**Hand-over after the site visit: seated two-wheel balancing vehicle for one person**

The buyer is an integrator who equips a university campus. Visitors who can't walk far will ride it on paved paths and through the buildings. The integrator adds his own route software, so he needs a view of the path ahead and to both sides, and a way to tune the machine with its covers on.

- Volume: three a year.
- Rider: 100 kg. Seat and foot plate must each bear 1,000 N.
- Speed 6 km/h; slopes up to 10 degrees; 15 km on a charge.
- Where one wheel runs up to 80 mm higher than the other, the rider must stay upright.
- Ahead of and behind the drive wheels, 110 mm of ground clearance when driving, for ramp ends.
- For getting on and off it must stand by itself, braked, also on the 10 degree ramp. The step up to the foot plate may then be 220 mm at most.
- It must pass doors 800 mm clear and fit, with its rider, into lift cars 1,100 mm wide and 1,400 mm deep.
- Mass without rider: 170 kg at most, because of a platform lift.
- Rider and attendant must each be able to stop it. It must brake under control, come to stand by itself and be without drive power within 5 s (stop category 1, IEC 60204-1).
- With a flat battery, one attendant must be able to push it away.
- Outdoors in dry weather, stored indoors.
- Steering with one hand, from the seat.

Cost aim: 45,000 euros to build each machine, and no more than 10,000 euros for tooling in all. The customer expects a smooth, closed body, not a laboratory frame.

Processes, suppliers and layout are open.

**Design reasoning**

**What the campus asks of the wheels**

Rider and machine come to about 250 kg. On 10 degrees gravity pulls with 250 × 9.81 × sin 10° = 426 N. On a 356 mm tyre that is 426 × 0.178 / 2 = 38 N m per wheel. At 6 km/h the wheel turns at 90 rpm.

The harder demands pull against each other. The machine needs 110 mm of clearance when driving, yet it must stand by itself with a low step. One wheel may also run 80 mm high under an upright rider.

**Two powered arms solve levelling and parking**

With both wheels on a fixed axle and a track of 514 mm, an 80 mm difference tilts the rider by 9 degrees. Separate parking legs would need their own drives and still leave that tilt.

So each wheel hangs on its own powered arm, 220 mm long. In travel it points 36 degrees ahead of plumb, and it swings from 20 to 80 degrees. That gives 220 × (cos 20° − cos 80°) = 169 mm of lift. For 80 mm of difference the arms stand at 20 and 55 degrees.

Four small fixed wheels hang 132 mm clear in travel. To park, the arms swing up 41 degrees and the body sinks onto them. The tyres stay pressed in by about 4 mm, so that their brakes still hold. That takes 960 N; in travel 2,450 N press them in by about 10, which leaves 122 mm clear. Three degrees further, the tyres are clear of the floor.

**The seat has to follow the axle**

Kneeling carries the axle 85 mm forward under the body. Leaning to suit would take about 11 degrees, with the centre of mass an estimated 0.45 m above the axle. Instead the whole upper body slides, with foot plate and front small wheels. About 140 kg of the 213 kg above the arms can slide, so 85 × 213 / 140 = 129 mm is needed. The range is −40 to +160 mm, and the same slide trims the balance on slopes. Down 10 degrees the tyres touch 31 mm behind the axle, which asks 31 × 250 / 140 = 55 mm to the rear: the range must grow by 15 there.

Two 20 mm profile rails carry it. A 200 W servo with a 15 mm radius pinion pushes 380 N. Parked on the ramp, the sliding mass asks 140 × 9.81 × sin 10° = 238 N.

**One motor for four drives**

A direct-drive hub would need 38 N m continuously, nine times what a 115 × 25 mm frameless motor gives. I put that motor (4.3 N m, 12 peak) behind a 10 to 1 planetary reducer with 5 arcmin of play, which is 0.26 mm at the tread. After losses it gives 41 N m rated. Its 6 N m brake holds 60 N m at the wheel.

The arms use the same motor. Two toothed belts, 48 to 60 teeth, drive a hollow 100 to 1 strain wave unit. Either belt can hold the arm. Parking on the level takes 1,226 N × 0.22 m × sin 77° = 263 N m, against 265 rated. Facing uphill on the 10 degree ramp, the tyre touches the ground up to 250 mm ahead of the pivot: 307 N m for a second or two, inside the 560 N m peak. The brake holds 6 × 1.25 × 100 = 750 N m. The wheel's overhang tilts the output bearing with about 130 N m; it bears about 850.

The arm is milled from 6061, 25 mm thick. Beside its cable window two ribs of at least 17 × 25 mm remain. If they alone take the bending from the tyre's 80 mm offset, 98 N m gives at most 28 MPa. Near parking the same moment twists the arm instead, which is to be tested.

Sharing the motor means twelve sets of the same turned parts a year instead of two small families. That serves the cost aim.

**A chassis of flat plates**

Two 12 mm side plates stand 136 mm apart, joined by floor, bulkhead, scanner plate, rear crosspiece and deck. Outside them, two 10 mm seat frames are screwed to the carriage's edges, 300 mm apart. Side plates and seat frames are 7075, cut by water jet because a laser's heat can crack its edges; the other plates are 6061, laser-cut. Edges that set a distance are milled, and dowels give the position. A welded frame would warp and need machining afterwards; plates need no welding jig. In return, the screws that join them enter plate edges, so the plates there are 10 mm or more.

The foot plate is 5 mm sheet, bent down at the front. If only 150 mm of its depth carries 1,000 N at mid-span, 77.5 N m over 625 mm³ is 124 MPa, against about 190 for 5052-H32.

**A closed body without moulds**

Injection moulds for shells this large would swallow the tooling money at three machines a year. The large shells are 3 mm ABS, vacuum-formed over routed plugs, trimmed and painted. This asks for draft and round corners, so the screws sit in sloped dimples. Trims, armrests and nose are sintered nylon, which needs no tool.

**Power, stopping and cables**

A 48 V, 20 Ah battery stands low between the side plates. Five bought servo drives run wheels, arms and seat. A button at the rider's right and a radio receiver both open a two-channel safety relay. The controller brakes and kneels in about 3 s on the level; at 4 s the relay removes drive power whatever the controller does. If the battery fails, a 6 F reserve gives ½ × 6 × (42² − 30²) = 2.6 kJ, and parking takes an estimated 1.2 kJ.

Wheel cables run along the arm and through its hollow pivot, so they only twist. The seat's cables cross the slide in a standing loop. The stick is at the left hand. A laser scanner looks out through slits under the foot plate, and a service lead with CAN and a serial port hangs outside the right shell.

**Building and reaching it**

Motors are built on the bench, then each side plate with its arm. The plates close round floor, bulkhead and crosspiece; deck, rails, carriage, frames, seat and covers follow. Wheels go on before the side shells. The battery goes in last, from below, and plugs itself in. Fuses and disconnect lie behind the strip at the rear. The cushions pull off to bare the screws of seat and lap belt.

**Against the brief**

- Doors: met, 660 mm over the shells and about 665 with the service lead.
- Lift: met, 1,326 mm long with the seat fully forward; the toes of a 300 mm shoe add about 40, which makes 1,366 of 1,400.
- Mass: 150 kg estimated without castors and side scanners; to be weighed with them.
- Seat and foot plate, 1,000 N: met by the working above for the foot plate; the pan, as thick and with the same span but 416 mm deep, sees 77.5 N m over 1,733 mm³, or 45 MPa.
- 6 km/h: met on the level, at 90 rpm; on slopes over 5 degrees the controller slows it downhill, to 2 km/h or less at 10 degrees, which the buyer has yet to accept. The motor's 1,300 rpm would allow 130 at the wheel, which leaves speed in hand for balancing.
- 10 degrees: gravity takes 38 of 41 N m, and rolling resistance about 4 more. Short ramps lie well inside the 114 N m peak; at 42 against 41 N m, a long climb is missed until the reducer's ratio or the motor's torque grows, and is then to be tested for heat.
- 15 km: to be tested. 960 Wh over 2.5 h allows 384 W, and rolling takes about 80.
- Upright with 80 mm of difference: the arms reach it, one of them at the end of its range. The wheels then stand 105 mm apart fore and aft, and about 70 mm of clearance is left over the higher ground; balancing in this pose is to be tested.
- Ground clearance: met on the level, 122 mm on loaded tyres. Going down a 10 degree slope with the body upright, 23 mm are left under the rear small wheels. The slope takes 122 − 23 = 99 mm, which I read the 110 as allowing for; the 70 mm above miss it. Will the buyer accept both? Leaning back to brake lowers the rear wheels by 10 mm per degree, so downhill the controller keeps slope and lean together within 12 degrees. On 10 degrees that allows 2 of lean, which leaves only 3 mm under the wheels: the rear pair must move forward. Since the wheel torque reacts on the body, this lean brakes with 9.81 × tan 2° × 0.45 / 0.628 = 0.245 m/s². From 2 km/h it then stops in 0.56 / 0.245 = 2.3 s. Kneeling takes 1.4 s, and 0.3 s of the 4 is left for leaning back and coming upright, which isn't shown to be enough. The speed limit falls evenly from 6 km/h at 5 degrees to 2 km/h at 10, and must be worked out anew, lower. It must hold before the ramp begins: entering 10 degrees at 6 km/h, the machine would need 1.67 / 0.245 = 6.8 s to stop, and power goes at 4 s. The controller feels a slope only once it is on it, so the route software must slow the machine ahead of each ramp; how is still to be settled with the integrator.
- Step: met, 320 − 132 = 188 mm, and 190 on the ramp, of 220.
- Standing on the ramp: to be tested. I estimate 670 N of tyre grip against 426.
- Stop in 5 s: power is off at 4 s; the manoeuvre is to be tested, also downhill. The attendant carries a hand transmitter, bought as a pair with the receiver. If its signal is lost, the machine stops too.
- Pushing when flat: missed so far, and to be tested once it has castors. Hand levers free the wheel brakes, but the small wheels don't swivel, so they drag sideways in a turn. The rear pair must become swivel castors, whose swing room is to be worked out; the lift leaves 34 mm for it. The front pair has no room to swivel beside the seat frames, and what it still drags belongs to the test.
- View: missed in part. It is clear straight ahead and square to the sides. Between them the front wheels shade 38 to 69 degrees on each side in travel, and this shadow moves as the seat slides. A further scanner outboard of each front wheel must cover it; its place and bracket, clear of feet and tyres, are to be worked out.
- Tuning with covers on: met.
- Steering with one hand: met, with the left.
- Closed body: met, apart from the aerial and two thin cables outside.
- Dry weather: met; the vents are open, so it must not stand in rain.
- Cost: not costed; both the 45,000 euros and the 10,000 for tooling, with six forming plugs, need quotes. The shared motor, flat plates, formed shells and printed trims serve it.

Weak spots that remain: a failed controller or drive drops the machine onto its small wheels. I size their legs for 5 kN each and estimate 200 MPa, still to be tested. 6061 yields at 240, which is 1.2 times that where 1.5 is usual. The 7075 of side plates and seat frames yields at about 450, 2.2 times, if a fall at 6 km/h brings no more than the 5 kN, which is to be measured. It also bends each M12 axle screw with 5 kN × 26 mm = 130 N m, on wheels rated for 150 kg; both are still to be worked out. Empty, it balances only with the arms at their steepest, 20 degrees from plumb, and the seat fully forward. A heel can push a shell's foot in by about 5 mm. Such a drop can throw the rider out, so a lap belt is screwed through the seat pan into both seat frames. If the two front wheels stop 250 kg with 5 kN each, that is 40 m/s², and the rider pulls with 4 kN, 2 kN at each end of the belt. The lever of its steel end makes that 2.5 kN at most on one M5 screw, which bears about 6. How well the belt holds a rider in such a fall is to be tested.

**Castors, side scanners and further open points come before release**

The model that follows still lacks the rear castors and the side scanners. Both hold up its release. So does slowing ahead of ramps until it is settled, and the fall onto the small wheels until it has been measured. The long climb, the downhill stop, the seat's range, the small wheels' axles and the cost hold it up too.

design.py (build123d, millimetres) builds the pieces and their assembly, and ends with product, the parts list, where each made piece names the folder of its shop programs. Its other words: bodies: what moves as one, the first standing still; joins: how the copies of a body hold; joints: a tree, each at 0 in the pose drawn; stops: copies that meet at the end of a range; couples: gears, screws, belts and cables; rolls: how it runs on the floor; cables: drawn only; order: each copy with the way it comes from, and how far; show: about six seconds of the product at work; along: threaded on before the wire is fixed; seat: steadied by a rider; carries: the load of its use; yearly: how many are made in a year; spec: the ratings, loads, sizes and flows of such a product; drives: what moves each axis; tools: tool points with their payload; balances: it walks, flies, swims or balances; tolerances: datums, sizes and fits that matter, by piece. Part 1 of 5:

FILE: design.py
"""Seated two-wheel balancing vehicle: two wheel drives on two swing arms, and an upper body that slides on the chassis.

x is to the rider's right, y forward, z up; the drive axle lies over the origin.
"""

import functools
import math
from collections import defaultdict

from build123d import *


UP = (Align.CENTER, Align.CENTER, Align.MIN)
CLEAR = {3: 3.4, 4: 4.5, 5: 5.5, 6: 6.6, 8: 9, 10: 11, 12: 13.5}  # clearance holes, ISO 273
PITCH = {3: 0.5, 4: 0.7, 5: 0.8, 6: 1, 8: 1.25, 10: 1.5, 12: 1.75}  # coarse threads, ISO 261
LEAD_IN = 0.5
EDGE_BREAK = 0.3  # on cut edges that a hand meets
BLUNT = 1.5  # chamfer on a printed edge that would run out thin
DOWEL_D, DOWEL_L, DOWEL_DEPTH = 5, 20, 12  # ISO 2338; it stands half in each piece
DOWEL_TIGHT, DOWEL_SLIP = DOWEL_D - 0.02, DOWEL_D + 0.02  # reamed
DOWEL_SLOT = 1  # of two dowels far apart, the second has this much room in a slot that points at the first

# ---------------------------------------------------------------- sizes: axes
TYRE_D, TYRE_W, TYRE_X = 356, 68, 257
ARM_L, ARM_ANGLE, ARM_RANGE = 220, 36, (-16, 44)
AXLE = (0, TYRE_D / 2)
PIVOT = (-ARM_L * math.sin(math.radians(ARM_ANGLE)), AXLE[1] + ARM_L * math.cos(math.radians(ARM_ANGLE)))
SEAT_RANGE = (-40, 160)
SMALL_D, SMALL_W, SMALL_Z, SMALL_REAR_Y, SMALL_FRONT_Y = 145, 44, 205, -571, 440
# Parked, the small wheels have landed and the braked tyres are still pressed in by 4: they carry about 960 N, and grip on 10 degrees.
# At the end of the arms' range the tyres are clear of the floor, and it can be pushed. All else stays 9 above the floor.
PARKED, LOWEST_Z = 41, 142
SMALL_OFFSET, SMALL_SLEEVE_L = 26, 42


def polar(centre, radius, angle):
    return centre[0] + radius * math.cos(math.radians(angle)), centre[1] + radius * math.sin(math.radians(angle))


# ---------------------------------------------------------------- sizes: the motor of wheels and arms
MOTOR_FLANGE_D, MOTOR_FLANGE_T, MOTOR_PCD, MOTOR_PILOT_D = 162, 14, 148, 60
MOTOR_CASE_D, MOTOR_CASE_L, MOTOR_LEAD_Z = 132, 54, 48
STATOR_D, STATOR_L, STATOR_Z, STATOR_BORE, WINDING_D, WINDING_END = 115, 25, 15.5, 87, 109.4, 6.5  # frameless motor 115 x 25
ROTOR_D, ROTOR_BORE = 85.8, 72
BEARING_D, BEARING_BORE, BEARING_W, REAR_BEARING_Z = 30, 17, 7, 51  # 6903, C3 clearance
WASHER_D, WASHER_BORE, WASHER_T, WASHER_H = 29.6, 24.7, 0.4, 1.5  # wave washer, 2.6 high when free: it preloads both bearings with 45 N
SHIELD_T, SHIELD_PCD = 8, 124
BRAKE_Z = MOTOR_CASE_L + SHIELD_T
BRAKE_D, BRAKE_L, BRAKE_PCD = 87, 36.3, 72
LEVER_R, LEVER_W, LEVER_T, LEVER_AT, LEVER_SWING = 65, 8, 3, 108, 24  # the brake's hand release, turned so many degrees to free it
SHAFT_D, SHAFT_FRONT, SHAFT_REAR = 14, -32, 97.5
KEY_W, KEY_L, KEY_DEPTH, KEY_HUB, KEY_Z = 5, 16, 3, 2.3, (-20, BRAKE_Z + 10)  # DIN 6885 A
KEY_PRESS = 0.03  # keyway P9
MAGNET_D, MAGNET_T, MAGNET_SEAT = 6, 3, 0.5  # magnetised across its diameter; the seat is shallow, so that the steel doesn't short its field
CAP_D, CAP_WALL, CAP_TOP, CAP_EAR_T, CAP_LEAD_Z = 114, 2.5, 110.5, 4, 101.5
SENSOR_BOARD_D, SENSOR_BOARD_Z, SENSOR_PCD, BOARD_T = 46, 102.5, 36, 1.6
FIT, WIDE_FIT = 0.02, 0.06  # a spigot's radius is this much under its bore's; the second where that is milled
BEARING_SEAT, JOURNAL = BEARING_D + 0.02, BEARING_BORE + 0.01  # G7 and m5: both outer rings slide in, the front one with retaining compound
# Turned outlines, (radius, z) or (radius, z, chamfer)
MOTOR_HOUSING = [(13, -3), (MOTOR_PILOT_D / 2 - FIT, -3, LEAD_IN), (MOTOR_PILOT_D / 2 - FIT, 0), (MOTOR_FLANGE_D / 2, 0, 1), (MOTOR_FLANGE_D / 2, MOTOR_FLANGE_T, 1),
                 (MOTOR_CASE_D / 2 - WIDE_FIT, MOTOR_FLANGE_T), (MOTOR_CASE_D / 2 - WIDE_FIT, MOTOR_CASE_L, LEAD_IN), (STATOR_D / 2 + FIT, MOTOR_CASE_L, LEAD_IN), (STATOR_D / 2 + FIT, STATOR_Z),
                 (55.5, STATOR_Z), (55.5, 8), (BEARING_SEAT / 2, 8, LEAD_IN), (BEARING_SEAT / 2, 0), (13, 0)]
END_SHIELD = [(BEARING_SEAT / 2, REAR_BEARING_Z, LEAD_IN), (STATOR_D / 2, REAR_BEARING_Z, LEAD_IN), (STATOR_D / 2, MOTOR_CASE_L), (MOTOR_CASE_D / 2 - WIDE_FIT, MOTOR_CASE_L),
              (MOTOR_CASE_D / 2 - WIDE_FIT, BRAKE_Z, LEAD_IN), (13, BRAKE_Z), (13, REAR_BEARING_Z + BEARING_W + WASHER_H), (BEARING_SEAT / 2, REAR_BEARING_Z + BEARING_W + WASHER_H)]
ROTOR_SHAFT = [(0, SHAFT_FRONT), (SHAFT_D / 2 - 0.01, SHAFT_FRONT, LEAD_IN), (SHAFT_D / 2 - 0.01, -2), (JOURNAL / 2, -2, LEAD_IN), (JOURNAL / 2, BEARING_W), (10, BEARING_W), (10, 10.5),
               (38, 10.5, LEAD_IN), (38, STATOR_Z - 2), (ROTOR_BORE / 2 - FIT, STATOR_Z - 2), (ROTOR_BORE / 2 - FIT, STATOR_Z + STATOR_L + 2, LEAD_IN), (10, STATOR_Z + STATOR_L + 2),
               (10, REAR_BEARING_Z), (JOURNAL / 2, REAR_BEARING_Z), (JOURNAL / 2, BRAKE_Z - 2, LEAD_IN), (SHAFT_D / 2 - 0.01, BRAKE_Z - 2), (SHAFT_D / 2 - 0.01, SHAFT_REAR, LEAD_IN), (0, SHAFT_REAR)]

# ---------------------------------------------------------------- sizes: wheels
PLANETARY_RATIO, PLANETARY_L, PLANETARY_D, PLANETARY_FLANGE_T = 10, 58, 118, 10
HUB_D, HUB_PCD, HUB_PILOT_D = 90, 63, 40  # the reducer's wheel flange: 6 x M8 round a spigot
RIM_D, RIM_SEAT_D, RIM_BORE, RIM_FACE, RIM_BACK, RIM_LIP, RIM_DISC_T, RIM_RING_PCD = 277, 254, 236, 22, -28, 4, 16, 245  # 10 inch bead seat
SPOKES, SPOKE_W, SPOKE_WINDOW_R, RIM_RING_SCREWS = 6, 34, 104, 12
RIM_HEEL, RIM_HEEL_R, BEAD_HEEL_R = (RIM_SEAT_D / 2, RIM_FACE - RIM_LIP), 3, 4  # the bead seat runs into the lip in a radius, which the tyre's heel clears
RIM = [(RIM_BORE / 2, RIM_BACK, 1), (RIM_SEAT_D / 2, RIM_BACK, 1), RIM_HEEL, (RIM_D / 2, RIM_FACE - RIM_LIP, 1), (RIM_D / 2, RIM_FACE, 1), (128, RIM_FACE),
       (122, RIM_DISC_T), (HUB_PILOT_D / 2, RIM_DISC_T, LEAD_IN), (HUB_PILOT_D / 2, 0, LEAD_IN), (RIM_BORE / 2, 0)]
HUB_CAP_D = HUB_PILOT_D + 0.08  # pressed in
HUB_CAP = [(0, 7), (HUB_CAP_D / 2, 7, 1), (HUB_CAP_D / 2, RIM_DISC_T), (22, RIM_DISC_T), (22, 22), (18, 31), (10, 36), (0, 36)]

# ---------------------------------------------------------------- sizes: arms and their drives
SPINE_X, SPINE_T = 68, 12
SPINE_OUT = SPINE_X + SPINE_T
WAVE_RATIO, WAVE_X = 100, 137  # hollow strain wave unit, size 40
WAVE_D, WAVE_FLANGE_T, WAVE_PCD, WAVE_BODY_D, WAVE_OUT_Z, WAVE_OUT_PCD, WAVE_IN_Z, WAVE_IN_D, WAVE_IN_PCD = 175, 14, 158, 140, 30, 88, -48, 64, 55
ARM_PILOT_D, ARM_PILOT, ARM_DOWEL_AT, WAVE_OUT_TURN = 118, 2, 180, 15  # the arm is centred on the output's rim, and clocked by a dowel between two of its screws
ARM_PILOT_BORE = ARM_PILOT_D + 0.1  # its play takes up the scatter of the reducer's dowel hole
ARM_X, ARM_T, ARM_FLOOR, ARM_HUB_R, ARM_EYE_R, ARM_BORE, ARM_POCKET_R = WAVE_X + WAVE_OUT_Z - ARM_PILOT, 25, 14, 64, 84, 58, 54
ARM_SINK, LEAD_SLOT_W = 6.5, 12  # the motor's screw heads lie under the arm's back; its lead passes through a slot in the eye
WHEEL_MOTOR_X = ARM_X + ARM_T + MOTOR_FLANGE_T
RIM_X = WHEEL_MOTOR_X + PLANETARY_L
PIVOT_SPIGOT_D, PIVOT_L = 144, WAVE_X - SPINE_OUT
PIVOT_HOUSING = [(67, -4), (PIVOT_SPIGOT_D / 2 - WIDE_FIT, -4, LEAD_IN), (PIVOT_SPIGOT_D / 2 - WIDE_FIT, 0), (WAVE_D / 2, 0, 1), (WAVE_D / 2, PIVOT_L, 1), (WAVE_BODY_D / 2, PIVOT_L, LEAD_IN), (WAVE_BODY_D / 2, 12), (67, 12)]
TUBE_PCD, RING_X, RING_BORE, RING_SCREWS = 66, 43, 40, {(-1, 0, 0): 19, (0, 1, 0): 20}  # where each set screw bears: the first on a flat
TUBE_END, TUBE_FLAT_L, TUBE_SHOULDER = RING_X - 19 - ARM_X, 9, ARM_PILOT + 3
CABLE_TUBE = [(12.5, TUBE_END, 1), (RING_BORE / 2 - 0.01, TUBE_END, LEAD_IN), (RING_BORE / 2 - 0.01, RING_X - ARM_X), (21, RING_X - ARM_X), (21, TUBE_SHOULDER), (ARM_BORE / 2 - WIDE_FIT, TUBE_SHOULDER, LEAD_IN), (ARM_BORE / 2 - WIDE_FIT, ARM_FLOOR),
              (37, ARM_FLOOR), (37, ARM_FLOOR + 3, LEAD_IN), (25, ARM_FLOOR + 3), (12.5, 0)]
# Two belts side by side, HTD 5M, 635 long. Either holds the arm alone: the drive's peak pulls it with 170 N.
BELT_W, BELT_GAP, BELT_CENTRES, BELT_ANGLE, BIG_TEETH, SMALL_TEETH = 9, 0.5, 182.25, 175, 60, 48
PULLEY_X, PULLEY_W = 46.5, 2 * BELT_W + 3 * BELT_GAP
BIG_R, SMALL_R, GROOVE_D, GROOVE_DEPTH, GROOVE_FLARE, TOOTH_TIP_R = 47.18, 37.63, 3.2, 2.2, 6, 0.48  # ISO 13050 H5M
ARM_MOTOR = polar(PIVOT, BELT_CENTRES, BELT_ANGLE)
PULLEY_LOW, PULLEY_SCREW_Z = PULLEY_X - WAVE_X, PULLEY_X + PULLEY_W / 2 - SPINE_OUT
ARM_PULLEY = [(33, PULLEY_LOW, LEAD_IN), (BIG_R, PULLEY_LOW), (BIG_R, PULLEY_LOW + PULLEY_W), (38, PULLEY_LOW + PULLEY_W), (38, WAVE_IN_Z + 4, LEAD_IN),
              (WAVE_IN_D / 2, WAVE_IN_Z + 4, LEAD_IN), (WAVE_IN_D / 2, WAVE_IN_Z), (22, WAVE_IN_Z), (22, WAVE_IN_Z - 6), (33, WAVE_IN_Z - 6)]
RING_R, READER_GAP, READER_R, READER_PITCH, BRACKET_R, BRACKET_SINK = 40.7, 0.8, 58, 28, 102, 8

# ---------------------------------------------------------------- sizes: chassis
FLOOR_Z, PLATE_T, DECK_Z, RAIL_Z, DECK_TOP = 150, 10, 468, 480, 482
DECK_Y, DECK_X, DECK_SCREWS_Y = (-440, 150), 135, (-400, -235, -60, 110)
FLOOR_TOP, FLOOR_Y, FLOOR_SCREWS_Y = FLOOR_Z + PLATE_T, (-400, -48), (-380, -250, -120)
TRAY_Y, TRAY_SCREWS_Y = (-46, 146), (-25, 125)  # the battery comes out downward on its tray
BULKHEAD_Y, BULKHEAD_Z, BULKHEAD_SCREWS_Z = -440, (255, 460), (275, 410)
NOSE_PLATE_Y, NOSE_PLATE_Z, NOSE_SCREWS_Y = (250, 325), 226, (264, 311)
FLOOR_DOWELS_Y, BULKHEAD_DOWELS_Z, NOSE_DOWELS_Y, DECK_DOWELS_Y, CROSSPIECE_DOWEL = (-345, -85), (295, 440), (276, 299), (-370, 75), (-553, 208)
TAIL_TOP = 190  # the tails that carry the rear wheels are 48 deep, for 5 kN on each wheel
SPINE_OUTLINE = [(DECK_Y[0], DECK_Z, 4), (DECK_Y[0], TAIL_TOP, 20), (-521, TAIL_TOP, 30), (-562, 237, 22), (-604, 203, 22), (-522, LOWEST_Z, 40), (FLOOR_Y[1], LOWEST_Z, 4), (FLOOR_Y[1], FLOOR_TOP),
                 (DECK_Y[1], FLOOR_TOP, 4), (170, 196, 15), (325, 196, 8), (325, 240, 4), (186, 240, 15), (DECK_Y[1], DECK_Z, 4)]
SPINE_WINDOW = [(-10, 205, 20), (118, 205, 20), (100, 425, 20), (-10, 425, 20)]
SPINE_CABLE_HOLE, SPINE_CABLE_D = (-200, 208), 36
COVER_POSTS, SKIRT_POSTS = [(-191, 277), (-62, 430), (-216, 455)], [(-256, 455), (-418, 446), (-410, 205)]  # the first two stand clear of the arm's swing
NOSE_BOSSES = [(124, 446), (160, 212), (290, 212)]
DRIVE_SIZE, DRIVE_PITCH, DRIVES_AT = (74, 84, 34), 94, [(-356, 228), (-277, 228)]
POST_D, POST_THREAD = 16, 2.5  # its threads are so many diameters deep
BATTERY_SIZE, BATTERY_Y, BATTERY_PITCH = (128, 150, 280), 50, (90, 168)
BATTERY_PLUG, DOCK_SIZE, DOCK_PITCH, DOCK_Y = (48, 24, 16), (64, 40, 26), 76, 0  # the battery plugs itself into its dock under the deck as it is lifted in
RESISTOR_SIZE, RESISTOR_PITCH, RESISTOR_Y = (230, 60, 30), 244, -234  # under the deck, which takes its heat
RESERVE_SIZE, RESERVE_PITCH, RESERVE_Z = (120, 96, 64), 132, 382  # on the bulkhead
# On the floor: size, place and the pitch of two screws across. Fuses and disconnect lie at the back, behind the skirt's strip.
FLOOR_UNITS = {"Inertial unit": ((40, 36, 24), [(0, -70), (0, -115)], 52), "Safety relay": ((100, 50, 28), [(0, -165)], 112), "Converter": ((96, 64, 32), [(0, -236)], 108),
               "Contactor": ((56, 44, 58), [(0, -298)], 68), "Fuse holder": ((90, 44, 56), [(0, -370)], 102)}
CONTROL_BOARD, CONTROL_Z, CONTROL_PITCH, STANDOFF_L = (120, 110), 372, (110, 100), 8
CONTROL_PLUGS = {"supply": (-44, -44), "contactor": (-34, -44), "resistor": (-24, -44), "battery": (-14, -44), "inertial": (-1, -44), "safety": (16, -44), "seat": (35, -44),
                 "left drives": (-38, -30), "rear limit": (-13, -30), "front limit": (10, -30), "right drives": (36, -30)}
STRIP_SCREWS = [(side * 42, z) for side in (1, -1) for z in (268, 448)]
CROSSPIECE, CROSSPIECE_POCKET = (50, 56), 11
RAIL_X, RAIL_Y, RAIL_L, RAIL_W, RAIL_T, RAIL_PITCH, RAIL_H, BLOCKS_Y, BLOCK_PITCH = 110, -115, 500, 20, 17.5, 60, 30, (-280, -70), (32, 36)  # size 20 profile rail
RAIL_HOLES = [RAIL_PITCH * k for k in range(-4, 5)]
MODULE, PINION_TEETH, PINION_Y, PINION_Z, PINION_W, BACKLASH = 1.5, 20, -300, 483, 16, 0.1
PINION_R, PINION_SCREW_Z = MODULE * PINION_TEETH / 2, 21.5
PINION_BLANK = [(SHAFT_D / 2, 0, LEAD_IN), (PINION_R + MODULE, 0), (PINION_R + MODULE, PINION_W), (13, PINION_W), (13, 26, LEAD_IN), (SHAFT_D / 2, 26, LEAD_IN)]
RACK_SIZE, RACK_L, RACK_TEETH, RACK_Y, RACK_SCREWS = (20, 15), 250, 53, -240, (-105, 0, 105)
RACK_SCREW_X = PINION_R + 10
STRIKER_AT, STRIKER_SIZE, BUFFER_D, BUFFER_L, STOP_BLOCK, STOP_PITCH = (-56, -180), (44, 30, 24), 20, 15, (52, 20, 22), 38
STOP_BLOCKS_Y = [STRIKER_AT[1] + end + way * (STRIKER_SIZE[1] / 2 + BUFFER_L + STOP_BLOCK[1] / 2) for end, way in zip(SEAT_RANGE, (-1, 1))]
BUFFER_Z, DECK_CABLE_HOLE, DECK_CABLE_D, SLEEVE_D = 12, (52, -322), 20, 16
SWITCH_GAP, SWITCH_LEAD, SWITCH_L = 2, 10, 30  # a limit switch sees the steel striker over this gap, so far before the buffer does; its thread and nut set the gap
LIMIT_SWITCHES = [(STRIKER_AT[0], STRIKER_AT[1] + end + way * (STRIKER_SIZE[1] / 2 - SWITCH_LEAD)) for end, way in zip(SEAT_RANGE, (-1, 1))]
GUARD_X, GUARD_L, GUARD_GAP, GUARD_SCREWS = (-22, 33), 88, 1.5, [(-10, 37), (-10, -37)]

# ---------------------------------------------------------------- sizes: sliding body
CARRIAGE_Z, CARRIAGE_Y, CARRIAGE_SCREWS_Y = RAIL_Z + RAIL_H, (-345, 110), (-325, -190, -20, 70)
CARRIAGE_DOWELS_Y = (-300, 45, 92)  # they carry the body, and share its load in holes reamed through frame and carriage together; the screws draw the frames on
SWITCH_Z = CARRIAGE_Z - STRIKER_SIZE[2] - SWITCH_GAP
FRAME_X = 150
FRAME_OUT, FRAME_MID = FRAME_X + PLATE_T, FRAME_X + PLATE_T / 2
SERVO_FLANGE, SERVO_PILOT_D, SERVO_PCD = 62, 50, 70
COMPUTER_SIZE, COMPUTER_Y, COMPUTER_PITCH, SEAT_DRIVE_AT = (150, 130, 60), 25, 164, (30, -190)
HOLDER_AT, HOLDER_PITCH, HOLDER_EYE, HOLDER_H, HOLDER_EYE_H = (80, -164), 42, (DECK_CABLE_HOLE[0], -186), 104, 14
PAN_Z, PAN_T, PAN_X, PAN_Y, PAN_SCREWS_Y = 685, 5, 232, (-160, 256), (-120, 0, 120, 236)
BACK_Y, BACK_LEAN, BACK_X, BACK_SPAN, BACK_SCREWS = -165, 6, 226, (8, 256), (40, 130, 220)
BEAM_Y, BEAM_SIZE, BEAM_SCREWS = 183, (536, 60, 20), 30
ARMREST_X, UPRIGHT_SCREWS_Y, BAR, BAR_Y, BAR_Z = 252, (164, 202), 20, (150, 280), {1: 790, -1: 880}
CROSS_BARS, CROSS_BAR_Z, FOOT_BAR_Y = (-310, -455), 903, 271
CALF_Y, CALF_T, CALF_SCREWS_Z = 258, 2, (440, 540, 640)
KNEE_R = 100  # the frames sweep from calf panel to foot plate in this radius, for 5 kN on each front wheel
FOOT_Z, FOOT_T, MAT_T, FOOT_FRONT, FOOT_LOW, FOOT_SCREWS_Y = 312, 5, 3, 522, 260, (385, 440, 495)
CUSHION_X, CUSHION_Y, CUSHION_T, BACKREST_T, PAD_EDGE, CLOTH_T = 205, (-108, 294), 52, 48, 24, 1
TAPE_SIZE, TAPE_X = (50, 200, 3), 100  # the pads pull off, and bare the screws under them
LAP_W, LAP_T, LAP_Y, LAP_SCREWS_Y = 40, 2.4, (-112, -48), (-98, -66)  # the lap belt's steel ends lie under the cushion, as thick as the tape
LAP_BEND, LAP_BUCKLE, LAP_BUCKLE_T = 50, (150, 210), 9  # heights above the seat pan
TRIM_X, TRIM_SCREW_X, TRIM_SCREWS_Y = 228, 217, ((-100, 0, 110), (221, 237))
LEDGE_Z = (727, 773)  # a front trim's ledge ends blunt at these two heights
RIBS_Y, RIB_T, RIB_X = (-50, 6, 100), 4, 285  # the rider leans on the right ledge; these ribs under it stand on the seat pan's ears
PAN_EARS_Y, PAN_EAR_X = [(-70, 26), (76, 124)], RIB_X + 5  # the stop button's cable passes between them
STOP_BUTTON_AT, STOP_BUTTON_H = (266, 50, 818), 21
WELL_R, WELL_GAP, COLLAR_H = 22, 32, STOP_BUTTON_H + 3  # the button stands in a well, whose collar takes the rider's arm and is open to the outside
STICK_AT, STICK_THREAD, CONSOLE_TOP = (-219, 258), 26, 918
STICK_CABLE, PARK_SWITCH_AT = (238, 872), (-189, 240)
STICK_WELL_D, PARK_WELL_D = 42, 29  # under the console, with room for a box spanner on each nut
PANEL_THREAD, PANEL_HOLE_D = 16, 16.4  # 16 mm panel fittings, IEC 60947-5-1
PANEL_SHANK = [(0, -28), (7, -28), (7, -15), (PANEL_THREAD / 2, -15), (PANEL_THREAD / 2, 0)]

# ---------------------------------------------------------------- sizes: shells
WALL = 3
SEAM, SHELL_HOLE_D = 2, 6
# Control net of the upper body's right half. Each row runs from the middle of the back to the front.
BODY_NET = [
    [(0, -400, 420), (70, -398, 420), (120, -385, 420), (160, -355, 420), (178, -310, 420), (186, -220, 420), (190, -70, 420), (190, 40, 410), (188, 90, 395), (184, 125, 370), (179, 150, 335), (177, 170, 285), (174, 180, 230)],
    [(0, -412, 455), (72, -410, 455), (126, -396, 455), (168, -362, 455), (186, -314, 455), (194, -222, 455), (197, -70, 455), (197, 60, 455), (196, 145, 456), (192, 205, 432), (186, 250, 395), (179, 280, 325), (174, 290, 230)],
    [(0, -420, 476), (74, -418, 476), (130, -402, 476), (174, -366, 476), (191, -316, 476), (199, -224, 476), (202, -70, 476), (202, 68, 496), (200, 168, 505), (197, 245, 490), (191, 298, 438), (182, 332, 355), (175, 342, 230)],
    [(0, -513, 505), (92, -509, 505), (177, -484, 505), (249, -440, 505), (286, -368, 505), (309, -238, 505), (316, -70, 505), (311, 78, 507), (291, 186, 509), (253, 268, 499), (207, 316, 464), (187, 347, 371), (178, 356, 230)],
    [(0, -531, 512), (95, -527, 512), (185, -501, 512), (262, -452, 512), (303, -375, 512), (326, -240, 512), (333, -70, 511), (328, 80, 513), (309, 190, 514), (270, 277, 506), (220, 325, 474), (196, 355, 378), (185, 364, 230)],
    [(0, -531, 538), (95, -527, 538), (185, -501, 538), (262, -452, 538), (303, -375, 538), (326, -240, 538), (333, -70, 537), (328, 80, 536), (309, 190, 533), (270, 280, 526), (216, 334, 490), (192, 367, 384), (184, 376, 230)],
    [(0, -527, 630), (95, -523, 630), (184, -498, 630), (260, -452, 630), (299, -378, 630), (321, -243, 630), (330, -72, 630), (326, 75, 630), (310, 182, 625), (273, 268, 602), (208, 333, 540), (184, 378, 402), (180, 389, 230)],
    [(0, -531, 750), (95, -526, 750), (182, -501, 750), (254, -456, 750), (290, -384, 750), (311, -248, 750), (322, -76, 750), (320, 65, 750), (307, 168, 742), (276, 248, 708), (204, 322, 612), (171, 390, 432), (172, 404, 230)],
    [(0, -556, 870), (92, -550, 870), (174, -522, 870), (236, -468, 870), (268, -392, 870), (292, -254, 870), (308, -84, 862), (311, 52, 848), (294, 160, 832), (232, 256, 768), (140, 342, 640), (122, 412, 444), (125, 426, 230)],
    [(0, -562, 935), (88, -556, 935), (164, -528, 935), (219, -474, 935), (250, -396, 935), (276, -260, 935), (296, -96, 918), (298, 42, 884), (268, 160, 866), (186, 266, 796), (90, 356, 654), (68, 422, 450), (68, 436, 230)],
    [(0, -553, 961), (84, -547, 961), (154, -520, 961), (204, -468, 961), (232, -394, 961), (257, -262, 961), (280, -112, 948), (282, 34, 898), (245, 162, 880), (150, 272, 812), (55, 366, 662), (35, 432, 454), (35, 446, 230)],
]
# The cowl carries on from the shoulder, over its ridge and down behind the rider's back.
COWL_NET = [
    [(0, -490, 984), (62, -486, 982), (116, -464, 979), (158, -424, 977), (186, -364, 977), (214, -256, 979), (262, -124, 946), (272, 30, 900)],
    [(0, -275, 1066), (18, -274, 1064), (40, -270, 1056), (70, -260, 1042), (110, -244, 1024), (172, -206, 1000), (252, -124, 946), (264, 30, 900)],
    [(0, -246, 1077), (16, -245, 1075), (36, -241, 1067), (64, -232, 1053), (103, -216, 1034), (162, -184, 1006), (242, -118, 942), (256, 32, 896)],
    [(0, -228, 1050), (15, -227, 1048), (34, -224, 1042), (60, -216, 1030), (98, -202, 1013), (154, -172, 988), (232, -108, 926), (249, 36, 884)],
    [(0, -178, 920), (15, -178, 920), (32, -177, 920), (56, -174, 920), (90, -167, 918), (142, -146, 912), (214, -90, 880), (238, 44, 852)],
]
SHOULDER_Z, SHELL_LOW_Z, COWL_FRONT = 946, 506, -120
SEAM_LOW, SEAM_LEAN = (-380, 524), 6  # the seam between side and rear shell: (y, z), and its lean in degrees
ARMREST_ROOT_Y = 143
# Side view of a side shell, (y, z, corner radius), from the seam's top forward and round
SIDE_TOP = [(-142, SHOULDER_Z - 1, 30), (30, 826, 200), (ARMREST_ROOT_Y, 818, 8), (ARMREST_ROOT_Y, 771, 9), (226, 769, 30)]
SIDE_FRONT = [(300, 668, 500), (384, 420, 700), (390, 270, 18), (296, 250, 110), (214, 320, 7), (232, 338, 9), (150, 440, 200), (104, SHELL_LOW_Z, 60)]  # the arch clears the tyre wherever seat and arm stand
SIDE_LAMP = [(232, 706, 7), (260, 704, 7), (300, 620, 400), (333, 522, 7), (288, 528, 7), (266, 620, 400)]
SIDE_DIMPLES = [(-268, 743, 300), (6, 749, 316), (-218, 548, 320), (94, 548, 320)]  # y, z, and x of the floor
SIDE_PEEP, PEEP_D = (136, 549), 12
SHELL_PAD_AT, SHELL_PAD_D, SHELL_PAD_L = (310, 290), 30, 14  # holds a side shell's foot beside the rider's heel; its screw is reached under the foot plate
SHELL_PAD = [(0, 0), (SHELL_PAD_D / 2, 0, LEAD_IN), (SHELL_PAD_D / 2, SHELL_PAD_L, LEAD_IN), (0, SHELL_PAD_L)]
REAR_DIMPLE_Z, REAR_DIMPLE_Y = (544, 739), -500
DIMPLE_L, DIMPLE_W, DIMPLE_R, SIDE_DIMPLE_SLOPE, REAR_DIMPLE_SLOPE = 24, 13, 5, 28, 42
WINDOW_Z, WINDOW_W, WINDOW_H, WINDOW_R = 863, 216, 28, 8
WINDOW_PLAY = (1, 0.4)  # along and across its opening; clear polyurethane adhesive fills it
# The rear shell's right half, seen square to its seam: (x, height, corner radius). Its edges come out level.
REAR_FOOT, REAR_TOP = [(130, 14, 600), (240, 7, 300), (310, -5, 0)], [(110, 455, 600), (200, 448, 200), (260, 434, 0), (310, 434, 0)]
COWL_SLOT = [(-44, -528, 7), (44, -528, 7), (22, -272, 7), (-22, -272, 7)]
SKIRT_X, SKIRT_TOP, SKIRT_LOW, STRIP_X = 198, 486, 168, 56
# Control net of the lower cover's right half
SKIRT_NET = [[(0, y - 22, z), (70, y - 21, z), (150, y - 10, z), (186, y - 2, z), (SKIRT_X, y, z), (SKIRT_X, y + 13, z), (SKIRT_X, y + 50, z), (SKIRT_X, -200, z), (SKIRT_X, 10, z)]
             for y, z in ((-420, 140), (-446, 205), (-467, 285), (-470, 380), (-468, 510))]
SKIRT_SEAM_Y, SKIRT_NOTCH = -237, (SPINE_OUT + 2, TAIL_TOP + 3)  # the notch passes the side plate's tail
COVER_OUTLINE = [(SKIRT_SEAM_Y + SEAM, SKIRT_TOP), (SKIRT_SEAM_Y + SEAM, 263), (-98, 263, 50), (-24, 350, 90), (-24, SKIRT_TOP, 3)]

# Right armrest: centre, (width, depth), how far it has turned (upward, inward)
ARMREST_ROWS = [((262, ARMREST_ROOT_Y + SEAM, 801), (70, 54), (0, 0)), ((260, 200, 802), (71, 55), (0, 0)), ((258, 255, 802), (74, 55), (0, 0)), ((255, 310, 802), (77, 56), (3, 2)),
                ((250, 366, 816), (86, 56), (35, 12)), ((245, 399, 878), (98, 48), (66, 22)), ((241, 413, 932), (104, 40), (80, 27)), ((240, 420, 982), (106, 30), (90, 29))]
# Left armrest: y, x of its outer face at the top and at the foot, its top
BOLSTER_ROWS = [(-128, 272, 300, 936), (-60, 286, 316, 922), (40, 296, 322, 918), (140, 288, 306, 918), (190, 279, 290, 916), (222, 268, 272, 908)]
BOLSTER_FOOT = 750
BOLSTER_TAIL_Y = -117  # its tail ends blunt, 2.5 thick
BOLSTER_SADDLE = [(BAR_Y[0], BAR_Z[-1]), (BAR_Y[1], BAR_Z[-1]), (BAR_Y[1], SHOULDER_Z), (BAR_Y[0], SHOULDER_Z)]  # solid on both flanks of its bar, which take a push from the side
NOSE_X, NOSE_TIP_X, NOSE_WALL = 89, 100, 3
NOSE_OUTLINE = [(-20, DECK_Z - 2), (-20, 408), (12, 408, 10), (22, 340, 60), (88, 232, 60), (100, 182, 10), (246, 182, 6), (254, LOWEST_Z, 8), (345, LOWEST_Z, 20), (345, 248, 30), (197, 248, 20), (160, DECK_Z - 2)]  # its foot is kept above the small wheels' ground line
NOSE_HOLE = (28, 370)
SCANNER_Y, SCANNER_SIZE, SCANNER_PITCH = 296, (50, 50, 70), 40
SCAN_Z, SLIT_H, SLIT_SIDE = NOSE_PLATE_Z - 56, 8, 76
SCANNER_SCREWS = [(side * SCANNER_PITCH / 2, SCANNER_Y) for side in (1, -1)]
RECEIVER_AT, PLUG_AT = (-298, 830), (126, 788)  # (y, z) on the left and on the right shell
PANEL_FOOT, PANEL_SLOPE = (-528, 968), 20
LAMP_BACK_Y, LAMP_BOARD, LAMP_PITCH, LAMP_PLUG_X, LAMP_SPACER = -524, (200, 22), 186, -78, 2


# ---------------------------------------------------------------- helpers
def outline(corners):
    """A face from corners (u, v) or (u, v, radius)."""
    spots = [Vector(c[0], c[1]) for c in corners]
    ends, edges = [], []
    for k, (c, p) in enumerate(zip(corners, spots)):
        back, on = (spots[k - 1] - p).normalized(), (spots[(k + 1) % len(spots)] - p).normalized()
        radius, half = c[2] if len(c) > 2 else 0, math.acos(back.dot(on)) / 2
        ends.append((p + back * radius / math.tan(half), p + on * radius / math.tan(half)))
        if radius:
            edges.append(Edge.make_three_point_arc(ends[-1][0], p + (back + on).normalized() * (radius / math.sin(half) - radius), ends[-1][1]))
    edges += [Edge.make_line(a[1], b[0]) for a, b in zip(ends, ends[1:] + ends[:1]) if (a[1] - b[0]).length > 1e-6]
    face = Face(Wire(edges))
    return face if face.normal_at().Z > 0 else -face


def prism(corners, plane, low, high):
    """An outline on a plane, drawn out from low to high."""
    return Solid.extrude(plane.offset(low) * outline(corners), plane.z_dir * (high - low))


def smooth(points):
    """Four times as many points, on the spline that these control."""
    for _ in range(2):
        mids = [(a + b) / 2 for a, b in zip(points, points[1:])]
        points = [points[0], *(q for a, p, b in zip(mids, points[1:], mids[1:]) for q in (a, (a + p * 2 + b) / 4)), mids[-1], points[-1]]
    return points


def patch(net, rows, columns):
    """The grid of points that a half net and its mirror image give between two rows and two columns (column 0 is the middle)."""
    full = [smooth([Vector(-x, y, z) for x, y, z in row[:0:-1]] + [Vector(p) for p in row]) for row in net]
    middle = len(full[0]) // 2
    picked = list(zip(*full))[middle + round(4 * columns[0]):middle + round(4 * columns[1]) + 1]
    return [smooth(list(column))[round(4 * rows[0]):round(4 * rows[1]) + 1] for column in picked]


def sunk(grid, depth):
    """The face lofted through a grid of points, or the one that lies a depth under it."""
    last_i, last_j, sections = len(grid) - 1, len(grid[0]) - 1, []
    for i, column in enumerate(grid):
        across = [b - a for a, b in zip(grid[max(i - 1, 0)], grid[min(i + 1, last_i)])]
        along = [column[min(j + 1, last_j)] - column[max(j - 1, 0)] for j in range(last_j + 1)]
        points = [p - u.cross(v).normalized() * depth for p, u, v in zip(column, across, along)]
        sections.append(Wire([Edge.make_spline(points, parameters=list(range(last_j + 1)))]))
    return Shell.make_loft(sections).face()


def dimple(plane, slope, depth):
    """The recess round a shell screw, its floor on the plane; with a depth, what lies that far under it."""
    grow, rise = depth * math.tan(math.radians(slope / 2)), 22
    flare = rise / math.tan(math.radians(slope))
    rings = [plane.offset(h - depth) * outline([(u * (DIMPLE_L / 2 + g), v * (DIMPLE_W / 2 + g), DIMPLE_W / 2 + g - 0.5) for u, v in ((1, 1), (-1, 1), (-1, -1), (1, -1))]).outer_wire()
             for h, g in ((0, grow), (rise, grow + flare))]
    recess = Solid.make_loft(rings, ruled=True)
    return recess.fillet(DIMPLE_R + depth, recess.faces().sort_by(Axis(plane.origin, plane.z_dir))[0].edges())


def chamfered(profile):
    """A turned outline with its chamfers worked in."""
    points = []
    for k, (r, z, *size) in enumerate(profile):
        for near in (profile[k - 1], profile[(k + 1) % len(profile)]) if size else ():
            share = size[0] / math.dist((r, z), near[:2])
            points.append((r + (near[0] - r) * share, z + (near[1] - z) * share))
        points += [] if size else [(r, z)]
    return points


def turned(profile):
    with BuildPart() as blank:
        with BuildSketch(Plane.XZ):
            Polygon(*chamfered(profile), align=None)
        revolve(axis=Axis.Z)
    return blank.part


def sleeve(bore, outside, low, high):
    return turned([(bore / 2, low), (outside / 2, low), (outside / 2, high), (bore / 2, high)])


@functools.cache
def tap(size, depth):
    """A blind tapped hole down from the origin: the thread, and three pitches more of core hole."""
    core, floor = (size - PITCH[size]) / 2, depth + 3 * PITCH[size]
    return turned([(0, 0), (size / 2, 0), (size / 2, -depth), (core, -depth), (core, -floor), (0, -floor - core * math.tan(math.radians(20)))])


@functools.cache
def dowel_hole(diameter):
    """A blind reamed hole down from the origin."""
    return turned([(0, 0), (diameter / 2, 0), (diameter / 2, -DOWEL_DEPTH), (0, -DOWEL_DEPTH - diameter / 2 * math.tan(math.radians(20)))])


def facing(at, way):
    """A place whose z axis points the given way."""
    return Location(Plane(at, z_dir=way))


def circle_of(diameter, count, z=0, start=0, way=1):
    return [facing((*polar((0, 0), diameter / 2, start + 360 * k / count), z), (0, 0, way)) for k in range(count)]


def post_profile(length):
    return [(0, 0), (POST_D / 2, 0, LEAD_IN), (POST_D / 2, length, LEAD_IN), (0, length)]


# ---------------------------------------------------------------- bought parts
@functools.cache
def make_screw(kind, size, length):
    """ISO 4762 cap, ISO 7380 button, ISO 10642 countersunk, ISO 4026 set, or a pan head tapping screw."""
    r, tip = size / 2, size / 10
    cap_r = {3: 2.75, 4: 3.5, 5: 4.25, 6: 5, 8: 6.5, 12: 9}.get(size)
    head = {"cap": lambda: [(r, 0), (cap_r, 0), (cap_r, size, tip), (0, size)],
            "button": lambda: [(r, 0), (0.95 * size, 0), (0.95 * size, tip), (0.75 * size, 0.36 * size), (0.45 * size, 0.55 * size), (0, 0.55 * size)],
            "countersunk": lambda: [(r, -0.62 * size), (1.12 * size, 0), (0, 0)],
            "set": lambda: [(r, 0), (0, 0)],
            "tapping": lambda: [(r, 0), (0.95 * size, 0), (0.95 * size, 0.83 * size, size / 3), (0, 0.83 * size)]}[kind]()
    with BuildPart() as screw:
        add(turned([(0, -length), (r, -length, tip), *head]))
        with BuildSketch(Plane.XY.offset(head[-1][1])):
            RegularPolygon(size * {"cap": 0.41, "set": 0.25}.get(kind, 0.3), 6, major_radius=False)
        extrude(amount=-0.42 * size, mode=Mode.SUBTRACT)
    return screw.part


@functools.cache
def make_dowel():
    return turned([(0, 0), (DOWEL_D / 2, 0, LEAD_IN), (DOWEL_D / 2, DOWEL_L, LEAD_IN), (0, DOWEL_L)])


@functools.cache
def make_axle_nut():
    with BuildPart() as nut:  # ISO 7040 M12
        with BuildSketch():
            RegularPolygon(9, 6, major_radius=False)
        extrude(amount=10.8)
        Cylinder(8.4, 14.4, align=UP)
        Hole(6)
    return nut.part


@functools.cache
def make_switch_nut():
    with BuildPart() as nut:  # ISO 4035 M8 x 1
        with BuildSketch():
            RegularPolygon(6.5, 6, major_radius=False)
        extrude(amount=4)
        Hole(4)
    return nut.part


@functools.cache
def make_insert():
    return sleeve(5, 6, -8, 0)


@functools.cache
def make_standoff():
    with BuildPart() as standoff:
        with BuildSketch():
            RegularPolygon(2.75, 6, major_radius=False)
        extrude(amount=STANDOFF_L)
        with Locations((0, 0, -6)):
            Cylinder(1.5, 6, align=UP)
        with Locations((0, 0, STANDOFF_L)):
            Hole(1.5, 6)
    return standoff.part


@functools.cache
def make_spacer():
    return sleeve(3.2, 6, 0, LAMP_SPACER)


def keyway(width=KEY_W - KEY_PRESS):
    """Lies along z, from its floor toward +y."""
    with BuildPart() as key:
        with BuildSketch(Plane.XZ.offset(KEY_DEPTH - SHAFT_D / 2)):
            SlotOverall(KEY_L, width, rotation=90)
        extrude(amount=-KEY_W)
    return key.part


@functools.cache
def make_key():
    return keyway(KEY_W)


def keyed_bore(low, high):
    with BuildPart() as bore:
        with BuildSketch(Plane.XY.offset(low)):
            Circle(SHAFT_D / 2)
            Rectangle(KEY_W, SHAFT_D / 2 + KEY_HUB, align=(Align.CENTER, Align.MIN))
        extrude(amount=high - low)
    return bore.part


@functools.cache
def make_bearing_outer_ring():
    return sleeve(21.6, BEARING_D, 0, BEARING_W)


@functools.cache
def make_bearing_inner_ring():
    return sleeve(BEARING_BORE, 21.2, 0, BEARING_W)


@functools.cache
def make_wave_washer():
    wave = (WASHER_H - WASHER_T) / 2
    edges = [Edge.make_spline([(*polar((0, 0), d / 2, a), wave + wave * math.cos(math.radians(3 * a))) for a in range(0, 360, 10)], periodic=True) for d in (WASHER_BORE, WASHER_D)]
    with BuildPart() as washer:
        extrude(Face.make_surface_from_curves(*edges), amount=WASHER_T, dir=(0, 0, 1))
    return washer.part


@functools.cache
def make_stator_stack():
    return sleeve(STATOR_BORE, STATOR_D, 0, STATOR_L) - make_stator_windings()


@functools.cache
def make_stator_windings():
    with BuildPart() as coils:
        for low in (-WINDING_END, STATOR_L):
            add(sleeve(STATOR_BORE + 2, WINDING_D, low, low + WINDING_END))
        with PolarLocations(49.5, 24):
            Box(8, 5, STATOR_L, align=UP)
    return coils.part


@functools.cache
def make_hall_board():
    return sleeve(STATOR_BORE + 2, 103.6, STATOR_L + WINDING_END, STATOR_L + WINDING_END + 2.5)


@functools.cache
def make_magnet_rotor():
    return sleeve(ROTOR_BORE, ROTOR_D, -2, STATOR_L + 2)


@functools.cache
def make_brake_body():
    with BuildPart() as body:
        add(turned([(12.5, 11.2), (BRAKE_D / 2, 11.2), (BRAKE_D / 2, BRAKE_L, 1), (12.5, BRAKE_L)]))
        with PolarLocations(BRAKE_PCD / 2, 3, 90):
            Cylinder(4, 12, align=UP)
            Hole(2.15)
    return body.part


@functools.cache
def make_brake_plate():
    with BuildPart() as plate:
        add(sleeve(25, BRAKE_D - 1, 6, 11))
        with PolarLocations(BRAKE_PCD / 2, 3, 90):
            Hole(4.2)
    return plate.part


@functools.cache
def make_brake_rotor():
    return turned([(0, 0), (31, 0), (31, 6), (12, 6), (12, 18), (0, 18)]) - keyed_bore(0, 18)


@functools.cache
def make_brake_lever():
    """A cam ring round the armature plate, with its blade and thumb tab."""
    with BuildPart() as lever:
        add(sleeve(BRAKE_D - 0.8, BRAKE_D + 9, 0.3, 11.1))
        with Locations(Pos(0, 0, 0.3) * Rot(0, 0, LEVER_AT) * Pos(LEVER_R, 0)):
            Box(20, LEVER_W, LEVER_T, align=(Align.MAX, Align.CENTER, Align.MIN))
            Box(6, LEVER_W, 11, align=(Align.MAX, Align.CENTER, Align.MIN))
    return lever.part


@functools.cache
def make_sensor_magnet():
    return turned([(0, 0), (MAGNET_D / 2, 0), (MAGNET_D / 2, MAGNET_T), (0, MAGNET_T)])


@functools.cache
def make_planetary_housing():
    t, nose = PLANETARY_FLANGE_T, 6 - PLANETARY_L
    with BuildPart() as case:
        add(turned([(MOTOR_PILOT_D / 2, 0, LEAD_IN), (MOTOR_FLANGE_D / 2, 0, 1), (MOTOR_FLANGE_D / 2, -t, 1), (PLANETARY_D / 2, -t), (PLANETARY_D / 2, nose, 2), (HUB_D / 2 + 0.3, nose),
                    (HUB_D / 2 + 0.3, -33.7), (13.3, -33.7), (13.3, -3.5), (MOTOR_PILOT_D / 2, -3.5)]))
        with PolarLocations(MOTOR_PCD / 2, 6):
            Hole(CLEAR[6] / 2)
    return case.part


@functools.cache
def make_planetary_input():
    return sleeve(10, 26, -33.5, -4) - keyed_bore(-34, -3)


@functools.cache
def make_planetary_output():
    with BuildPart() as flange:
        add(turned([(0, -34), (HUB_D / 2, -34), (HUB_D / 2, -PLANETARY_L, LEAD_IN), (HUB_PILOT_D / 2 - FIT, -PLANETARY_L), (HUB_PILOT_D / 2 - FIT, -PLANETARY_L - 6, LEAD_IN), (0, -PLANETARY_L - 6)]))
        with Locations(*circle_of(HUB_PCD, 6, -PLANETARY_L, way=-1)):
            Hole(4, 16)
    return flange.part


@functools.cache
def make_wave_housing():
    with BuildPart() as case:
        add(turned([(28, -40), (WAVE_BODY_D / 2, -40, 0.8), (WAVE_BODY_D / 2, 0), (WAVE_D / 2, 0), (WAVE_D / 2, WAVE_FLANGE_T), (WAVE_BODY_D / 2, WAVE_FLANGE_T),
                    (WAVE_BODY_D / 2, WAVE_OUT_Z - ARM_PILOT - 1, 0.8), (59.4, WAVE_OUT_Z - ARM_PILOT - 1), (59.4, 2), (28, 2)]))
        with PolarLocations(WAVE_PCD / 2, 12):
            Hole(CLEAR[6] / 2)
    return case.part


@functools.cache
def make_wave_output():
    with BuildPart() as disc:
        add(turned([(28, 2.3), (ARM_PILOT_D / 2 - WIDE_FIT, 2.3), (ARM_PILOT_D / 2 - WIDE_FIT, WAVE_OUT_Z, LEAD_IN), (28, WAVE_OUT_Z)]))
        with Locations(*circle_of(WAVE_OUT_PCD, 12, WAVE_OUT_Z)):
            Hole(3, 9)
        with Locations(*circle_of(WAVE_OUT_PCD, 1, WAVE_OUT_Z, ARM_DOWEL_AT - WAVE_OUT_TURN)):
            Hole(DOWEL_SLIP / 2, 9)
    return disc.part


@functools.cache
def make_wave_input():
    with BuildPart() as shaft:
        add(turned([(23, WAVE_IN_Z), (WAVE_IN_D / 2, WAVE_IN_Z), (WAVE_IN_D / 2, -40.4), (27.5, -40.4), (27.5, WAVE_OUT_Z + 1, LEAD_IN), (23, WAVE_OUT_Z + 1)]))
        with Locations(*circle_of(WAVE_IN_PCD, 6, WAVE_IN_Z, way=-1)):
            Hole(2, 4.5)
    return shaft.part


@functools.cache
def make_motor_pulley():
    low = PULLEY_X - SPINE_OUT
    high = low + PULLEY_W
    with BuildPart() as pulley:
        add(turned([(0, low - 1), (SMALL_R + 3, low - 1), (SMALL_R + 3, low), (SMALL_R, low), (SMALL_R, high), (SMALL_R + 3, high), (SMALL_R + 3, high + 1), (15, high + 1), (15, -4), (0, -4)]))
        with BuildSketch(Plane.XY.offset(low)):
            with PolarLocations(SMALL_R - GROOVE_DEPTH + GROOVE_D / 2, SMALL_TEETH):
                Circle(GROOVE_D / 2)
        extrude(amount=high - low, mode=Mode.SUBTRACT)
        add(keyed_bore(low - 1, -4), mode=Mode.SUBTRACT)
        with Locations(facing((0, -SMALL_R, PULLEY_SCREW_Z), (0, -1, 0))):
            Hole(2, SMALL_R)
    return pulley.part


@functools.cache
def make_belt():
    with BuildPart() as belt:  # its back, without the teeth
        with BuildSketch():
            add(link(BIG_R + 1.7, SMALL_R + 1.7, BELT_CENTRES))
            add(link(BIG_R, SMALL_R, BELT_CENTRES), mode=Mode.SUBTRACT)
        extrude(amount=BELT_W)
    return belt.part


def link(first, second, length):
    """Two circles along x and the straight flanks that touch both."""
    turn = math.degrees(math.acos((first - second) / length))
    a, b, c, d = polar((0, 0), first, turn), polar((0, 0), first, -turn), polar((length, 0), second, -turn), polar((length, 0), second, turn)
    return Face(Wire([Edge.make_three_point_arc(a, (-first, 0), b), Edge.make_line(b, c), Edge.make_three_point_arc(c, (length + second, 0), d), Edge.make_line(d, a)]))


@functools.cache
def make_encoder_ring():
    with BuildPart() as ring:
        add(turned([(RING_BORE / 2, 0), (RING_R, 0), (RING_R, 10), (28, 10), (28, 18), (RING_BORE / 2, 18)]))
        with Locations(*[facing(Vector(way) * 28 + (0, 0, 14), way) for way in RING_SCREWS]):
            Hole(2, 10)
    return ring.part


@functools.cache
def make_encoder_reader():
    with BuildPart() as reader:
        with Locations((RING_R + READER_GAP, 0)):
            Box(25, 35, 10, align=(Align.MIN, Align.CENTER, Align.MIN))
        with Locations((READER_R, READER_PITCH / 2), (READER_R, -READER_PITCH / 2)):
            Hole(CLEAR[3] / 2)
    return reader.part


@functools.cache
def make_grommet(hole, wall):
    r, lip = hole / 2, hole / 2 + 1.5
    return turned([(r - 2, -2), (lip, -2), (lip, 0), (r, 0), (r, wall), (lip, wall), (lip, wall + 2), (r - 2, wall + 2)])


@functools.cache
def make_tyre():
    seat, crown, half, middle = RIM_SEAT_D / 2, TYRE_D / 2, TYRE_W / 2, TYRE_X - RIM_X
    bead, lip = RIM_FACE - RIM_LIP - middle, RIM_D / 2
    outer = [(seat, bead, BEAD_HEEL_R), (lip + 1, bead, 0), (lip + 5, half, 5), (crown - 6, half, 19), (crown, 6, 20)]
    inner = [(seat + 4, bead - 6, 0), (lip + 10, half - 7, 6), (crown - 8, half - 7, 18)]
    with BuildPart() as tyre:
        with BuildSketch(Plane.XZ):
            for section, mode in ((outer, Mode.ADD), (inner, Mode.SUBTRACT)):
                add(outline([(r, middle + z, c) for r, z, c in section] + [(r, middle - z, c) for r, z, c in section[::-1]]), mode=mode)
            with Locations((crown, middle), (crown - 1, middle + 12), (crown - 1, middle - 12)):
                Rectangle(5, 2.5, mode=Mode.SUBTRACT)  # tread grooves
        revolve(axis=Axis.Z)
    return tyre.part


@functools.cache
def make_small_wheel_tread():
    with BuildPart() as tread:
        with BuildSketch(Plane.XZ):
            add(outline([(50, SMALL_OFFSET - SMALL_W / 2, 3), (SMALL_D / 2, SMALL_OFFSET - SMALL_W / 2, 18), (SMALL_D / 2, SMALL_OFFSET + SMALL_W / 2, 18), (50, SMALL_OFFSET + SMALL_W / 2, 3)]))
        revolve(axis=Axis.Z)
    return tread.part

@functools.cache
def make_small_wheel_hub():
    half = [(9.2, 16), (18, 16), (19, 3), (44, 3), (46, 19), (50, 19)]
    with BuildPart() as hub:
        add(turned([(r, SMALL_OFFSET + z) for r, z in half] + [(r, SMALL_OFFSET - z) for r, z in half[::-1]]))
        with Locations((0, 0, SMALL_OFFSET)):
            with PolarLocations(32, 6):
                Box(30, 5, 28)
    return hub.part


@functools.cache
def make_small_wheel_sleeve():
    return sleeve(12.1, 18, 0, SMALL_SLEEVE_L)


@functools.cache
def rail_bar(length, play):
    half = [(RAIL_W / 2, -play), (RAIL_W / 2, 5), (7.3, 8), (7.3, 11), (RAIL_W / 2, 14), (RAIL_W / 2, RAIL_T + play)]
    return prism([(x + play, z) for x, z in half] + [(-x - play, z) for x, z in half[::-1]], Plane.XZ, -length / 2, length / 2)


@functools.cache
def make_rail():
    with BuildPart() as rail:
        add(rail_bar(RAIL_L, 0))
        with Locations(*[(0, y, RAIL_T) for y in RAIL_HOLES]):
            CounterBoreHole(3, 4.75, 8.5)
    return rail.part


@functools.cache
def make_rail_block():
    with BuildPart() as block:
        with Locations((0, 0, 4.6)):
            Box(44, 50.5, RAIL_H - 4.6, align=UP)
            Box(43, 77.5, RAIL_H - 5.6, align=UP)
        add(rail_bar(80, 0.05), mode=Mode.SUBTRACT)
        with Locations((0, 0, RAIL_H)):
            with GridLocations(*BLOCK_PITCH, 2, 2):
                Hole(2.5, 7)
    return block.part


@functools.cache
def make_seat_servo():
    with BuildPart() as servo:
        with BuildSketch():
            RectangleRounded(SERVO_FLANGE, SERVO_FLANGE, 5)
        extrude(amount=8)
        add(turned([(0, -5), (SERVO_PILOT_D / 2 - FIT, -5, LEAD_IN), (SERVO_PILOT_D / 2 - FIT, 0), (29, 0), (29, 62), (0, 62)]))
        with BuildSketch(Plane.XY.offset(62)):
            RegularPolygon(30, 8, major_radius=False, rotation=22.5)
        extrude(amount=140)
        with Locations((0, 36, 150)):
            Box(24, 14, 40)  # sockets
        with PolarLocations(SERVO_PCD / 2, 4, 45):
            Hole(CLEAR[5] / 2, 8)
        Cylinder(8.7, 40, mode=Mode.SUBTRACT)
    return servo.part


@functools.cache
def make_seat_servo_shaft():
    end = PINION_Z - CARRIAGE_Z - PLATE_T
    return turned([(0, end), (SHAFT_D / 2 - 0.01, end, LEAD_IN), (SHAFT_D / 2 - 0.01, end + 26), (8.5, end + 26), (8.5, 19.8), (0, 19.8)]) - Pos(0, 0, end + 10) * keyway()


@functools.cache
def make_buffer():
    return turned([(0, -10), (3, -10), (3, 0), (BUFFER_D / 2, 0), (BUFFER_D / 2, BUFFER_L, 1), (0, BUFFER_L)])


@functools.cache
def make_limit_switch():
    return turned([(0, -SWITCH_L), (4, -SWITCH_L), (4, 0), (0, 0)])


def eared_box(size, pitch, fins=0):
    """A cased unit that stands on z = 0, with a screw ear at each end along x."""
    with BuildPart() as case:
        with BuildSketch():
            RectangleRounded(size[0], size[1], 3)
        extrude(amount=size[2])
        Box(pitch + 10, min(size[1], 30), 3, align=UP)
        with GridLocations(pitch, 0, 2, 1):
            Hole(CLEAR[4] / 2, 3)
        if fins:
            with Locations((0, 0, size[2])):
                with GridLocations(0, size[1] / (fins + 1), 1, fins):
                    Box(size[0], 3, 8, mode=Mode.SUBTRACT)
    return case.part


@functools.cache
def make_servo_drive():
    return eared_box((DRIVE_SIZE[1], DRIVE_SIZE[0], DRIVE_SIZE[2]), DRIVE_PITCH, 7)


@functools.cache
def make_floor_unit(name):
    size, _, pitch = FLOOR_UNITS[name]
    with BuildPart() as case:
        add(eared_box(size, pitch, 4 * (name == "Converter")))
        if name == "Fuse holder":
            with Locations((0, -size[1] / 2, size[2] - 14)):
                Box(44, 28, 14)  # grip of the pull-out disconnect
    return case.part


@functools.cache
def make_brake_resistor():
    return eared_box(RESISTOR_SIZE, RESISTOR_PITCH)


@functools.cache
def make_reserve():
    return eared_box(RESERVE_SIZE, RESERVE_PITCH)


@functools.cache
def make_battery_dock():
    with BuildPart() as dock:
        add(eared_box(DOCK_SIZE, DOCK_PITCH))
        with Locations((0, 0, DOCK_SIZE[2])):
            Box(BATTERY_PLUG[0] + 0.4, BATTERY_PLUG[1] + 0.4, BATTERY_PLUG[2] - 1, align=(Align.CENTER, Align.CENTER, Align.MAX), mode=Mode.SUBTRACT)
        chamfer(dock.faces().sort_by(Axis.Z)[-1].inner_wires()[0].edges(), 3)
    return dock.part


@functools.cache
def make_computer():
    return eared_box(COMPUTER_SIZE, COMPUTER_PITCH, 12)


@functools.cache
def make_battery():
    with BuildPart() as pack:
        with BuildSketch():
            RectangleRounded(*BATTERY_SIZE[:2], 6)
        extrude(amount=BATTERY_SIZE[2])
        Box(BATTERY_PITCH[0] + 20, BATTERY_PITCH[1] + 16, 4, align=UP)
        with GridLocations(*BATTERY_PITCH, 2, 2):
            Hole(CLEAR[6] / 2, 4)
        with Locations((0, DOCK_Y - BATTERY_Y, BATTERY_SIZE[2])):
            Box(*BATTERY_PLUG, align=UP)  # off centre, so that it goes in one way only
        chamfer(pack.faces().sort_by(Axis.Z)[-1].edges(), 2)
    return pack.part


@functools.cache
def make_scanner():
    """Hangs from z = 0."""
    with BuildPart() as scanner:
        with Locations((0, 0, -20)):
            Box(*SCANNER_SIZE[:2], 40)
        add(turned([(0, -40), (22, -40), (20, -SCANNER_SIZE[2], 2), (0, -SCANNER_SIZE[2])]))
        with GridLocations(SCANNER_PITCH, 0, 2, 1):
            Hole(1.5, 8)
    return scanner.part


@functools.cache
def make_stop_button():
    return turned([*PANEL_SHANK, (11, 0), (11, 7), (7, 7), (7, 12), (15, 12), (15, STOP_BUTTON_H, 3), (0, STOP_BUTTON_H)])


@functools.cache
def make_panel_switch():
    return turned([*PANEL_SHANK, (10, 0), (10, 3, 1), (6, 3), (6, 5), (0, 5)])
